**Product**
A straight port-to-needle adapter: 1/4 inch NPT male pipe thread at one end, male Luer lock at the other.

**Who needs it, and why**
- Workshops that dispense adhesives, sealants, oils and solvents from cartridges, valves and manifolds.
- They want to fit standard Luer lock needles straight to a pipe port.

**Volume and cost**
- 20,000 a year.
- Factory cost of €3 or less.

**Size**
- It hangs on hand-held guns: 30 g at most.
- The needle must stay close to the valve: 40 mm overall at most.

**Must fit**
- Port: 1/4-18 NPT, ASME B1.20.1. Pitch 1.411 mm, taper 1:16, pitch diameter 12.126 mm at the small end, effective length 10.2 mm.
- Needle hub, ISO 80369-7: mouth 4.270 to 4.315 mm, lugs 7.78 mm across, barrel up to 6.73 mm.
- Luer cone: 3.925 to 3.990 mm at the tip, 6% taper, at least 7.5 mm long, bore 2.9 mm at most.
- Lock thread: right hand, two starts, lead 5 mm, root 7.9 to 8.1 mm, crests 6.8 to 7.2 mm. The cone stands out at least 2.1 mm; the first thread lies within 3.2 mm of the tip.

**Loads and duty**
- 7 bar working pressure, 18 bar proof, no leaks.
- Thick fluids: clear passage of at least 2 mm throughout.
- Tightened into metal ports with an ordinary open spanner, up to 15 N m.
- Hubs seal at about 0.1 N m. Some users reach 0.17 N m, which pulls on the lock thread with up to 120 N. Nothing may shift.
- A leaking needle joint must show early, and drips must not collect inside.

**Environment**
- Flushed with solvent, wiped with 70% ethanol, sometimes steamed at 121 °C.
- Not for patients, acids or bleach.

**Design reasoning**

**What the two joints ask for**

1. **The spanner sets the strength of the pipe end.** By the pipe standard the threads meet by hand after 4.1 turns, or 5.8 mm. Two spanner turns in metal add 2.8 mm. The full 15 N m therefore crosses the section 8.6 mm from the inlet end, where the thread root is 11.6 mm across.

2. **The hub sets the strength of the lock end.** An overtightened hub pulls with 120 N and twists with 0.17 N m. Pressure is the smaller load: 7 bar over a 4.3 mm seal is about 10 N.

**One fluid path, two pieces**

3. **The body carries all the fluid.** Pipe thread, hexagon and Luer cone are one piece with an unbroken bore, so no joint in the adapter can leak under pressure. Splitting it at the hexagon would put a seal in the fluid's way.

4. **The lock thread goes on a separate collar.** In one piece, the thread would have to be cut in a ring 1.25 mm wide at its floor and 7 mm deep, with the cone standing in the middle. That needs special hollow tools. Two pieces can be turned with ordinary tools, which suits the €3 aim at 20,000 a year.

5. **The collar is pressed on.** A screwed collar would tend to loosen either when the hub is tightened or when it is removed. Glue would meet solvents and steam. Solder adds heating and cleaning. A press fit needs close limits but no third material.

**Brass, and the bar it comes from**

6. **Both pieces are free-cutting brass C360 with 5 µm of electroless nickel.** At 15 N m the shear at the thread root is 16 × 15,000 / (π × 11.6³ × (1 − (5/11.6)⁴)) = 51 MPa. That is too much for common moulding plastics and easy for brass that yields at 310 MPa. Stainless steel would resist more fluids but cuts more slowly, so the cost aim decides for brass. With the same metal in both pieces, steam does not loosen the fit by unequal expansion.

7. **The hexagon is 14 mm across flats, as drawn.** It just contains the 13.716 mm pipe diameter. A 17 mm hexagon of the same length would add 0.866 × (17² − 14²) × 7.5 = 604 mm³, or 5 g, and take the adapter to 32 g. The hexagon is 7.5 mm long; 12 mm would make the whole 40.8 mm. Its corners are turned to 16 mm.

8. **The pipe end is 15 mm long, with thread over 14.4 mm.** After two spanner turns, 6.4 mm still separates port and hexagon, so the taper is always the stop. The crests widen for 9.8 mm and then run parallel at 13.716 mm. If they went on widening to the hexagon they would reach 14.04 mm, more than the bar's flats. The end chamfer starts at 10.97 mm, below the 11.08 mm thread root, so the thread starts cleanly.

**A short narrow bore**

9. **A 5 mm inlet is drilled 25.5 mm deep, and only the last 10 mm is 2.4 mm.** A 2.4 mm bore from end to end would be 15 diameters deep. For thick fluids resistance goes with length over diameter to the fourth power, so the stepped passage has about a third of the resistance. The drill's point leaves a cone between the two bores, with no flat ledge.

10. **The bore is 2.4 mm, not the permitted 2.9 mm.** This leaves 0.78 mm of wall at the cone's tip, room for a 0.4 mm outer radius and a 0.25 mm countersink.

**The cone must stop the hub**

11. **The cone is cut to 3.95 mm at the tip and measures 3.96 mm plated,** near the middle of its limits. It stands 9.3 mm above the collar's floor. By the standard's limits a hub wedges 4.7 to 6.5 mm in, so it never reaches the floor.

12. **The tip stands 2.3 mm out of the collar.** The mouth countersink is 0.75 mm deep, which puts the first full crest 3.05 mm from the tip.

**Holding the collar**

13. **Over the nickel, the spigot is 7.010 to 7.025 mm and the seat 6.990 to 7.000 mm.** The fit is 0.010 to 0.035 mm tight over a plain length of 3.15 mm. I allow 0.003 mm for smoothing during pressing. The loosest pair then has about 15 MPa of contact, and at a friction of 0.15 holds 15 × π × 7 × 3.15 × 0.15 = 156 N. The hub asks for 120 N along the axis and 170/3.5 = 49 N around it, together 130 N. But the 0.003 mm is a guess: two faces at the drawn Ra 0.8 can lose about 0.005 mm, which leaves 111 N. The hold isn't shown, and the loosest fit must be made tighter before release. Ordinary H7 and h8 limits could leave the collar loose.

14. **The inlet runs 2.2 mm up into the spigot on purpose.** The hollow spigot gives, so it shares the strain with the collar. By thick-ring formulas the tightest pair reaches 273 MPa at the collar's bore there. Around the 2.4 mm bore, where the spigot is stiffer, the same sum gives about 380 MPa, above yield. This stays open: the tightest fit must be eased, or the hold after yielding worked out.

15. **Two slots open the collar at its floor.** Each is 2 mm wide and level with the spigot's top, so drips run out and a leaking cone shows. The two webs left between them have at least 8 mm² together: 120/8 = 15 MPa on average. The deepest hub, 0.3 mm further in once tight, stops 6.5 + 0.3 − 2.3 = 4.5 mm below the mouth, above the slots, which begin at 5 mm.

**Making the two pieces**

- **Body:** sawn from hexagon bar and turned from both ends. The flats need no cutting. Cone, spigot and shoulder are finished in one chucking so that they run true.
- **Collar:** turned from round bar, reamed from its foot, parted off, threaded from its mouth, then slotted with a saw. The thread stops just short of the seat.
- **Both:** tumbled, then plated. The bores are open, so they drain. Spigot and seat are gauged after plating.
- **Bought parts:** none. The user adds sealing tape.

**Putting the collar on**

1. Stand the body on its pipe end, cone up.
2. Set the collar on the spigot, slots facing two flats. Its 30° lead-in centres it and clears the 0.2 mm radius at the spigot's root.
3. Press to the shoulder with 2 kN at most, using a split punch on the slots' floors. Through the webs, 2 kN could mean 250 MPa.
4. Gauge the cone, its projection and both threads. Proof-pull the collar with 150 N and leak-test samples.

**Check against the brief**

- **Length, 40 mm:** met, 36.3 mm.
- **Mass, 30 g:** met, 27 g (3.2 cm³ × 8.5 g/cm³).
- **Cost, €3:** not costed. Stock hexagon bar, brass, ordinary tools and a joint without added parts serve it.
- **Volume, 20,000 a year:** suits bar turning; capacity is not yet checked.
- **NPT thread:** pitch, taper and pitch diameter are met. Over the last 0.4 mm of the 10.2 mm effective length the crests are up to 0.03 mm low in diameter; to be gauged.
- **Luer cone and lock thread:** met: 3.96 mm tip, 6% taper, root 8 mm, crests 7 mm, two starts, lead 5 mm, projection 2.3 mm, first crest 3.05 mm from the tip, cone 8.5 mm long between its end radii. The hub's 7.78 mm lugs and 6.73 mm barrel fit inside root and crests.
- **Passage, 2 mm:** met, 2.39 mm after plating.
- **Pressure:** rated at 7 bar; at 18 bar the highest hoop stress, around the inlet in the spigot, is about 5.5 MPa. Leak-tightness is to be tested.
- **15 N m:** 51 MPa of shear by calculation; wedging in the port is to be tested.
- **Overtightened hub:** not shown, 111 to 156 N of hold against 130 N by calculation; to be tested once the fit is changed.
- **Sealing at 0.1 N m:** to be tested.
- **Leaks show and drips escape:** provided by the slots; to be tested.
- **Solvent, ethanol and steam:** not shown; to be tested, also for the collar's hold after steaming and for cracks in the stressed brass.

**Trade-offs, accepted and open**

- The tightest collars yield locally, which is still to be solved (point 14), and the fit needs every spigot and seat gauged.
- Nickel this thin has pores, so the adapter is wrong for fluids that mind traces of copper or lead. Some adhesives, such as anaerobics, set on copper. The buyer must say whether these will be run; if so, the body needs another metal.
- Both joints are right-handed. A stuck hub can unscrew the adapter unless the hexagon is held.

design.py (build123d, millimetres) builds the pieces and their assembly, and ends with product, the parts list, where each made piece names the folder of its shop programs. Its other words: joins: how the copies of a body hold; order: each copy with the way it comes from, and how far; yearly: how many are made in a year; spec: the ratings, loads, sizes and flows of such a product; tolerances: datums, sizes and fits that matter, by piece.

FILE: design.py
"""Adapter, 1/4 NPT male to male Luer lock: a nickel-plated brass body with a pressed-on lock collar."""
from math import atan, ceil, degrees, radians, tan

from build123d import *


# Pipe end: 1/4-18 NPT male, ASME B1.20.1
PIPE_D, PIPE_PITCH, PIPE_TAPER, PIPE_FLANK = 13.716, 25.4 / 18, 1 / 16, 30
PIPE_PITCH_D = 12.126  # at the small end
PIPE_CREST_FLAT, PIPE_ROOT_FLAT = 0.14, 0.1
PIPE_LEN, PIPE_THREAD_LEN, PIPE_CHAMFER = 15, 14.4, 1.1
INLET_D, INLET_DEPTH, INLET_CHAMFER = 5, 25.5, 0.4  # runs up into the spigot, which then gives under the collar
DRILL_POINT = 118

# Hexagon
HEX_AF = 14
HEX_LEN, HEX_CORNER_D, HEX_FACE_D, HEX_CHAMFER = 7.5, 16, 13.9, 0.8

# Collar: male Luer lock, ISO 594-2 and ISO 80369-7
COLLAR_D, COLLAR_LEN, COLLAR_DEPTH = 9.5, 11.5, 7
FOOT_R, RIM_R, MOUTH_D = 0.8, 0.2, 8.5
LOCK_ROOT_D, LOCK_CREST_D, LOCK_LEAD, LOCK_STARTS = 8, 7, 5, 2
LOCK_ROOT_FLAT, LOCK_FLANK = 1.7, 25
LOCK_THREAD_LEN = 5.7
SLOT_W, SLOT_AF = 2, 5.2  # the slots drain the collar at its floor
SLOTS = 2

# Cone: male Luer, ISO 594-1 and ISO 80369-7; the nickel adds 0.01 to its diameters
CONE_D, CONE_TAPER, CONE_FOOT_R = 3.95, 0.06, 0.4
TIP_OUT, TIP_R = 2.3, 0.4
BORE_D, BORE_CHAMFER = 2.4, 0.25

# No lathe tool reaches between cone and lock thread, so the collar is pressed on, with a seam above the fillet
PRESS = 0.01  # as cut, and the least that the plated pieces may have
SPIGOT_OVER, SEAT_UNDER = 0.015, 0.01  # limits over the nickel, from the sizes drawn: the fit is 0.01 to 0.035 tight
FIT_RA = 0.8
SPIGOT_EDGE_R, SPIGOT_ROOT_R = 0.15, 0.2
LEAD_IN, LEAD_IN_ANGLE = 0.4, 30  # in the collar's foot
NICKEL = 0.005  # electroless, so that it lies evenly in the bore and on the fit

HEX_TOP = PIPE_LEN + HEX_LEN
MOUTH = HEX_TOP + COLLAR_LEN
FLOOR = MOUTH - COLLAR_DEPTH
SHOULDER = HEX_TOP + FOOT_R
TIP = MOUTH + TIP_OUT
PIPE_CREST_D = PIPE_PITCH_D + (PIPE_PITCH / 2 - PIPE_CREST_FLAT) / tan(radians(PIPE_FLANK))
PIPE_ROOT_D = PIPE_PITCH_D - (PIPE_PITCH / 2 - PIPE_ROOT_FLAT) / tan(radians(PIPE_FLANK))
PIPE_HEIGHT = (PIPE_CREST_D - PIPE_ROOT_D) / 2
PIPE_END_D = PIPE_CREST_D + PIPE_CHAMFER * (PIPE_TAPER - 2)
TAPER_LEN = (PIPE_D - PIPE_CREST_D) / PIPE_TAPER
LOCK_HEIGHT = (LOCK_ROOT_D - LOCK_CREST_D) / 2
MOUTH_CHAMFER = (MOUTH_D - LOCK_CREST_D) / 2
CONE_FOOT_D = CONE_D + CONE_TAPER * (TIP - FLOOR)
SLEEVE_LEN, SPIGOT_LEN = MOUTH - SHOULDER, FLOOR - SHOULDER
SPIGOT_D = LOCK_CREST_D + PRESS
LEAD_IN_D = LOCK_CREST_D + 2 * LEAD_IN * tan(radians(LEAD_IN_ANGLE))


def point_length(d):
    """Length of a twist drill's point."""
    return d / 2 / tan(radians(DRILL_POINT / 2))


def groove_turn(root_d, z, lead, flat, flank, height, taper=0):
    """One right-hand turn of a thread's groove, rising from z; height is negative in an inside thread."""
    r, reach = root_d / 2, 1.05 * height
    half = flat / 2 + abs(reach) * tan(radians(flank))
    with BuildPart() as groove:
        with BuildLine() as path:
            Helix(lead, lead, r, center=(0, 0, z), cone_angle=degrees(atan(taper / 2)))
        with BuildSketch(Plane.XZ):
            Polygon((r, z - flat / 2), (r + reach, z - half), (r + reach, z + half), (r, z + flat / 2), align=None)
        sweep(path=path.line, is_frenet=True)
    return groove.part


def make_body():
    with BuildPart() as body:
        # Turned outside: pipe end, chamfered hexagon, fillet, spigot and sealing cone
        with BuildSketch(Plane.XZ) as outside:
            with BuildLine():
                Polyline((COLLAR_D / 2, SHOULDER), (SPIGOT_D / 2, SHOULDER), (SPIGOT_D / 2, FLOOR), (CONE_FOOT_D / 2, FLOOR),
                         (CONE_D / 2, TIP), (0, TIP), (0, 0), (PIPE_END_D / 2, 0), (PIPE_END_D / 2 + PIPE_CHAMFER, PIPE_CHAMFER),
                         (PIPE_D / 2, TAPER_LEN), (PIPE_D / 2, PIPE_LEN),
                         (HEX_CORNER_D / 2, PIPE_LEN + HEX_CHAMFER), (HEX_CORNER_D / 2, HEX_TOP - HEX_CHAMFER),
                         (HEX_FACE_D / 2, HEX_TOP), (COLLAR_D / 2 + FOOT_R, HEX_TOP))
                RadiusArc((COLLAR_D / 2 + FOOT_R, HEX_TOP), (COLLAR_D / 2, SHOULDER), FOOT_R)
            make_face()
            for d, z, radius in ((SPIGOT_D, SHOULDER, SPIGOT_ROOT_R), (SPIGOT_D, FLOOR, SPIGOT_EDGE_R),
                                 (CONE_FOOT_D, FLOOR, CONE_FOOT_R), (CONE_D, TIP, TIP_R)):
                fillet(outside.vertices().sort_by_distance((d / 2, z))[0], radius)
        revolve(axis=Axis.Z)
        # Flats of the bar
        with BuildSketch():
            RegularPolygon(HEX_AF / 2, 6, major_radius=False)
        extrude(amount=TIP, mode=Mode.INTERSECT)
        # Inlet and bore, countersunk at both ends
        with BuildSketch(Plane.XZ):
            Polygon((0, 0), (INLET_D / 2 + INLET_CHAMFER, 0), (INLET_D / 2, INLET_CHAMFER), (INLET_D / 2, INLET_DEPTH),
                    (BORE_D / 2, INLET_DEPTH + point_length(INLET_D - BORE_D)), (BORE_D / 2, TIP - BORE_CHAMFER),
                    (BORE_D / 2 + BORE_CHAMFER, TIP), (0, TIP), align=None)
        revolve(axis=Axis.Z, mode=Mode.SUBTRACT)
        # Tapered pipe thread
        for turn in range(ceil(PIPE_THREAD_LEN / PIPE_PITCH)):
            z = PIPE_THREAD_LEN - (turn + 1) * PIPE_PITCH
            add(groove_turn(PIPE_ROOT_D + z * PIPE_TAPER, z, PIPE_PITCH, PIPE_ROOT_FLAT, PIPE_FLANK, PIPE_HEIGHT, PIPE_TAPER),
                mode=Mode.SUBTRACT)
    return body.part


def make_collar():
    with BuildPart() as collar:
        # Sleeve with a lead-in at its foot, a rounded rim and a countersunk mouth
        with BuildSketch(Plane.XZ) as section:
            Polygon((LEAD_IN_D / 2, 0), (COLLAR_D / 2, 0), (COLLAR_D / 2, SLEEVE_LEN), (MOUTH_D / 2, SLEEVE_LEN),
                    (LOCK_CREST_D / 2, SLEEVE_LEN - MOUTH_CHAMFER), (LOCK_CREST_D / 2, LEAD_IN), align=None)
            fillet(section.vertices().sort_by_distance((COLLAR_D / 2, SLEEVE_LEN))[0], RIM_R)
        revolve(axis=Axis.Z)
        # Two-start lock thread
        for turn in range(ceil(LOCK_THREAD_LEN / LOCK_LEAD)):
            z = SLEEVE_LEN - LOCK_THREAD_LEN + turn * LOCK_LEAD
            groove = groove_turn(LOCK_ROOT_D, z, LOCK_LEAD, LOCK_ROOT_FLAT, LOCK_FLANK, -LOCK_HEIGHT)
            with PolarLocations(0, LOCK_STARTS):
                add(groove, mode=Mode.SUBTRACT)
        # Cross slots, level with the top of the spigot
        with BuildSketch(Plane.XY.offset(SPIGOT_LEN)):
            with PolarLocations(SLOT_AF / 2, SLOTS, start_angle=-90):
                Rectangle(COLLAR_D, COLLAR_D, align=(Align.MIN, Align.CENTER))
        extrude(amount=SLOT_W, mode=Mode.SUBTRACT)
    return collar.part


if __name__ == "__main__":
    assembly = Compound(children=[
        Location((0, 0, 0)) * make_body(),  # Body-1
        Location((0, 0, SHOULDER)) * make_collar(),  # Collar-1
    ])

BAR = 7  # working pressure
ON_FLAT = [0, -HEX_AF / 2, PIPE_LEN + HEX_LEN / 2]
ON_HUB = [0, -3, TIP + 3]
ON_SPIGOT, ON_SEAT = [SPIGOT_D / 2, 0, SHOULDER + SPIGOT_LEN / 2], [LOCK_CREST_D / 2, 0, SPIGOT_LEN / 2]
SHOULDER_R = (LEAD_IN_D + COLLAR_D) / 4
HAND_TIGHT, SPANNER_TURN = 1476, 720  # degrees into a metal port, ASME B1.20.1
HUB_D, HUB_WEDGE = 4.29, 20  # mouth of a female Luer hub, and the degrees that tighten it on the cone
HUB_ENTRY = (HUB_D - CONE_D - 2 * NICKEL) / CONE_TAPER
HUB_FREE = round((HUB_ENTRY - TIP_OUT - MOUTH_CHAMFER) / LOCK_LEAD * 360)
HUB_TIGHT, PIPE_TIGHT = HUB_FREE + HUB_WEDGE, HAND_TIGHT + SPANNER_TURN

product = {
    "name": "Adapter, 1/4 NPT male to male Luer lock",
    "yearly": 20000,
    "pieces": {
        "Body": {"folder": "body", "material": "brass C360", "finish": "nickel",
                 "threads": [{"male": True, "d": PIPE_D, "pitch": PIPE_PITCH, "from": [0, 0, 0], "to": [0, 0, PIPE_THREAD_LEN]}]},
        "Collar": {"folder": "collar", "material": "brass C360", "finish": "nickel"},
    },
    "joins": [["Collar-1", "Body-1", "press"]],  # outside the fluid; a split punch bears on the slots' floors
    # Spigot and seat are gauged after plating; their fit alone holds the collar against the hub's pull
    "tolerances": {
        "Body": {"datums": [[SHOULDER_R, 0, SHOULDER], ON_SPIGOT], "features": [{"at": ON_SPIGOT, "size": [0, SPIGOT_OVER], "ra": FIT_RA}]},
        "Collar": {"datums": [[SHOULDER_R, 0, 0], ON_SEAT], "features": [{"at": ON_SEAT, "size": [-SEAT_UNDER, 0], "ra": FIT_RA}]},
    },
    "order": [{"put": ["Body-1"]}, {"put": ["Collar-1"], "from": [0, 0, 1], "travel": TIP - SHOULDER + 1}],
    "spec": {
        "size": [HEX_CORNER_D, HEX_AF, TIP], "grams": 27, "bar": BAR,
        # The Luer face is the body's cone together with the collar's thread
        "mates": [["Body-1", "1/4 NPT"], ["Body-1", "luer male lock"]],
        # Nickel on brass, for adhesives and solvents
        "wetted": ["Body-1"], "meets": ["water", "ethanol"], "range_c": [5, 121],
        "flows": [{"of": "adhesive", "bar": BAR, "in": [0, 0, INLET_CHAMFER], "out": [0, 0, TIP - 1], "bore": BORE_D - 2 * NICKEL}],
        # A needle is pulled with 35 N; the lugs of an overtightened hub lift the collar with 120 N
        "loads": [{"in": "Body-1", "bar": BAR}, {"on": "Body-1", "newtons": 35, "way": [0, 0, 1], "at": [0, 0, TIP]},
                  {"on": "Collar-1", "newtons": 120, "way": [0, 0, 1], "at": [0, 0, MOUTH - MOUTH_CHAMFER]}],
        "acts": [
            {"act": "lift", "mate": "bench", "from": 0, "to": 50, "grip": "Body-1", "at": ON_FLAT,
             "by": ["weight"], "curve": [[0, 0.26], [50, 0.26]], "source": "worked"},
            {"act": "screw into the port, hand-tight", "mate": "1/4 NPT port", "from": 0, "to": HAND_TIGHT, "grip": "Body-1", "at": ON_FLAT,
             "by": ["thread friction", "sealing tape"], "curve": [[0, 20], [1080, 60], [1380, 200], [HAND_TIGHT, 500]],
             "source": "4.1 turns by ASME B1.20.1; usual finger-tight torque"},
            {"act": "tighten two turns by spanner", "mate": "1/4 NPT port", "from": 0, "to": SPANNER_TURN, "grip": "Body-1", "at": ON_FLAT,
             "by": ["wedging of the pipe taper in a metal port"], "curve": [[0, 500], [SPANNER_TURN / 2, 6000], [SPANNER_TURN, 15000]],
             "source": "usual torque of a taped brass 1/4 NPT in metal; a plastic cartridge neck takes one turn and a tenth of it"},
            {"act": "luer lock on", "mate": "luer female lock", "from": 0, "to": HUB_TIGHT, "hold": "Body-1", "at": ON_HUB,
             "by": ["lugs on the lock thread", "wedging of the hub on the cone"], "curve": [[0, 5], [HUB_FREE, 8], [HUB_TIGHT, 100]],
             "source": "turn worked; ISO 80369-7 assembly torque"},
            {"act": "luer lock off", "mate": "luer female lock", "from": HUB_TIGHT, "to": 0, "hold": "Body-1", "at": ON_HUB,
             "by": ["grip of the hub on the cone"], "curve": [[HUB_TIGHT, 80], [HUB_FREE, 5], [0, 3]],
             "source": "estimated at 0.8 of the assembly torque"},
            {"act": "unscrew from the port", "mate": "1/4 NPT port", "from": PIPE_TIGHT, "to": 0, "grip": "Body-1", "at": ON_FLAT,
             "by": ["thread friction", "sealing tape"], "curve": [[PIPE_TIGHT, 12000], [HAND_TIGHT, 300], [1080, 40], [0, 15]],
             "source": "estimated at 0.8 of the tightening torque"},
        ],
    },
}
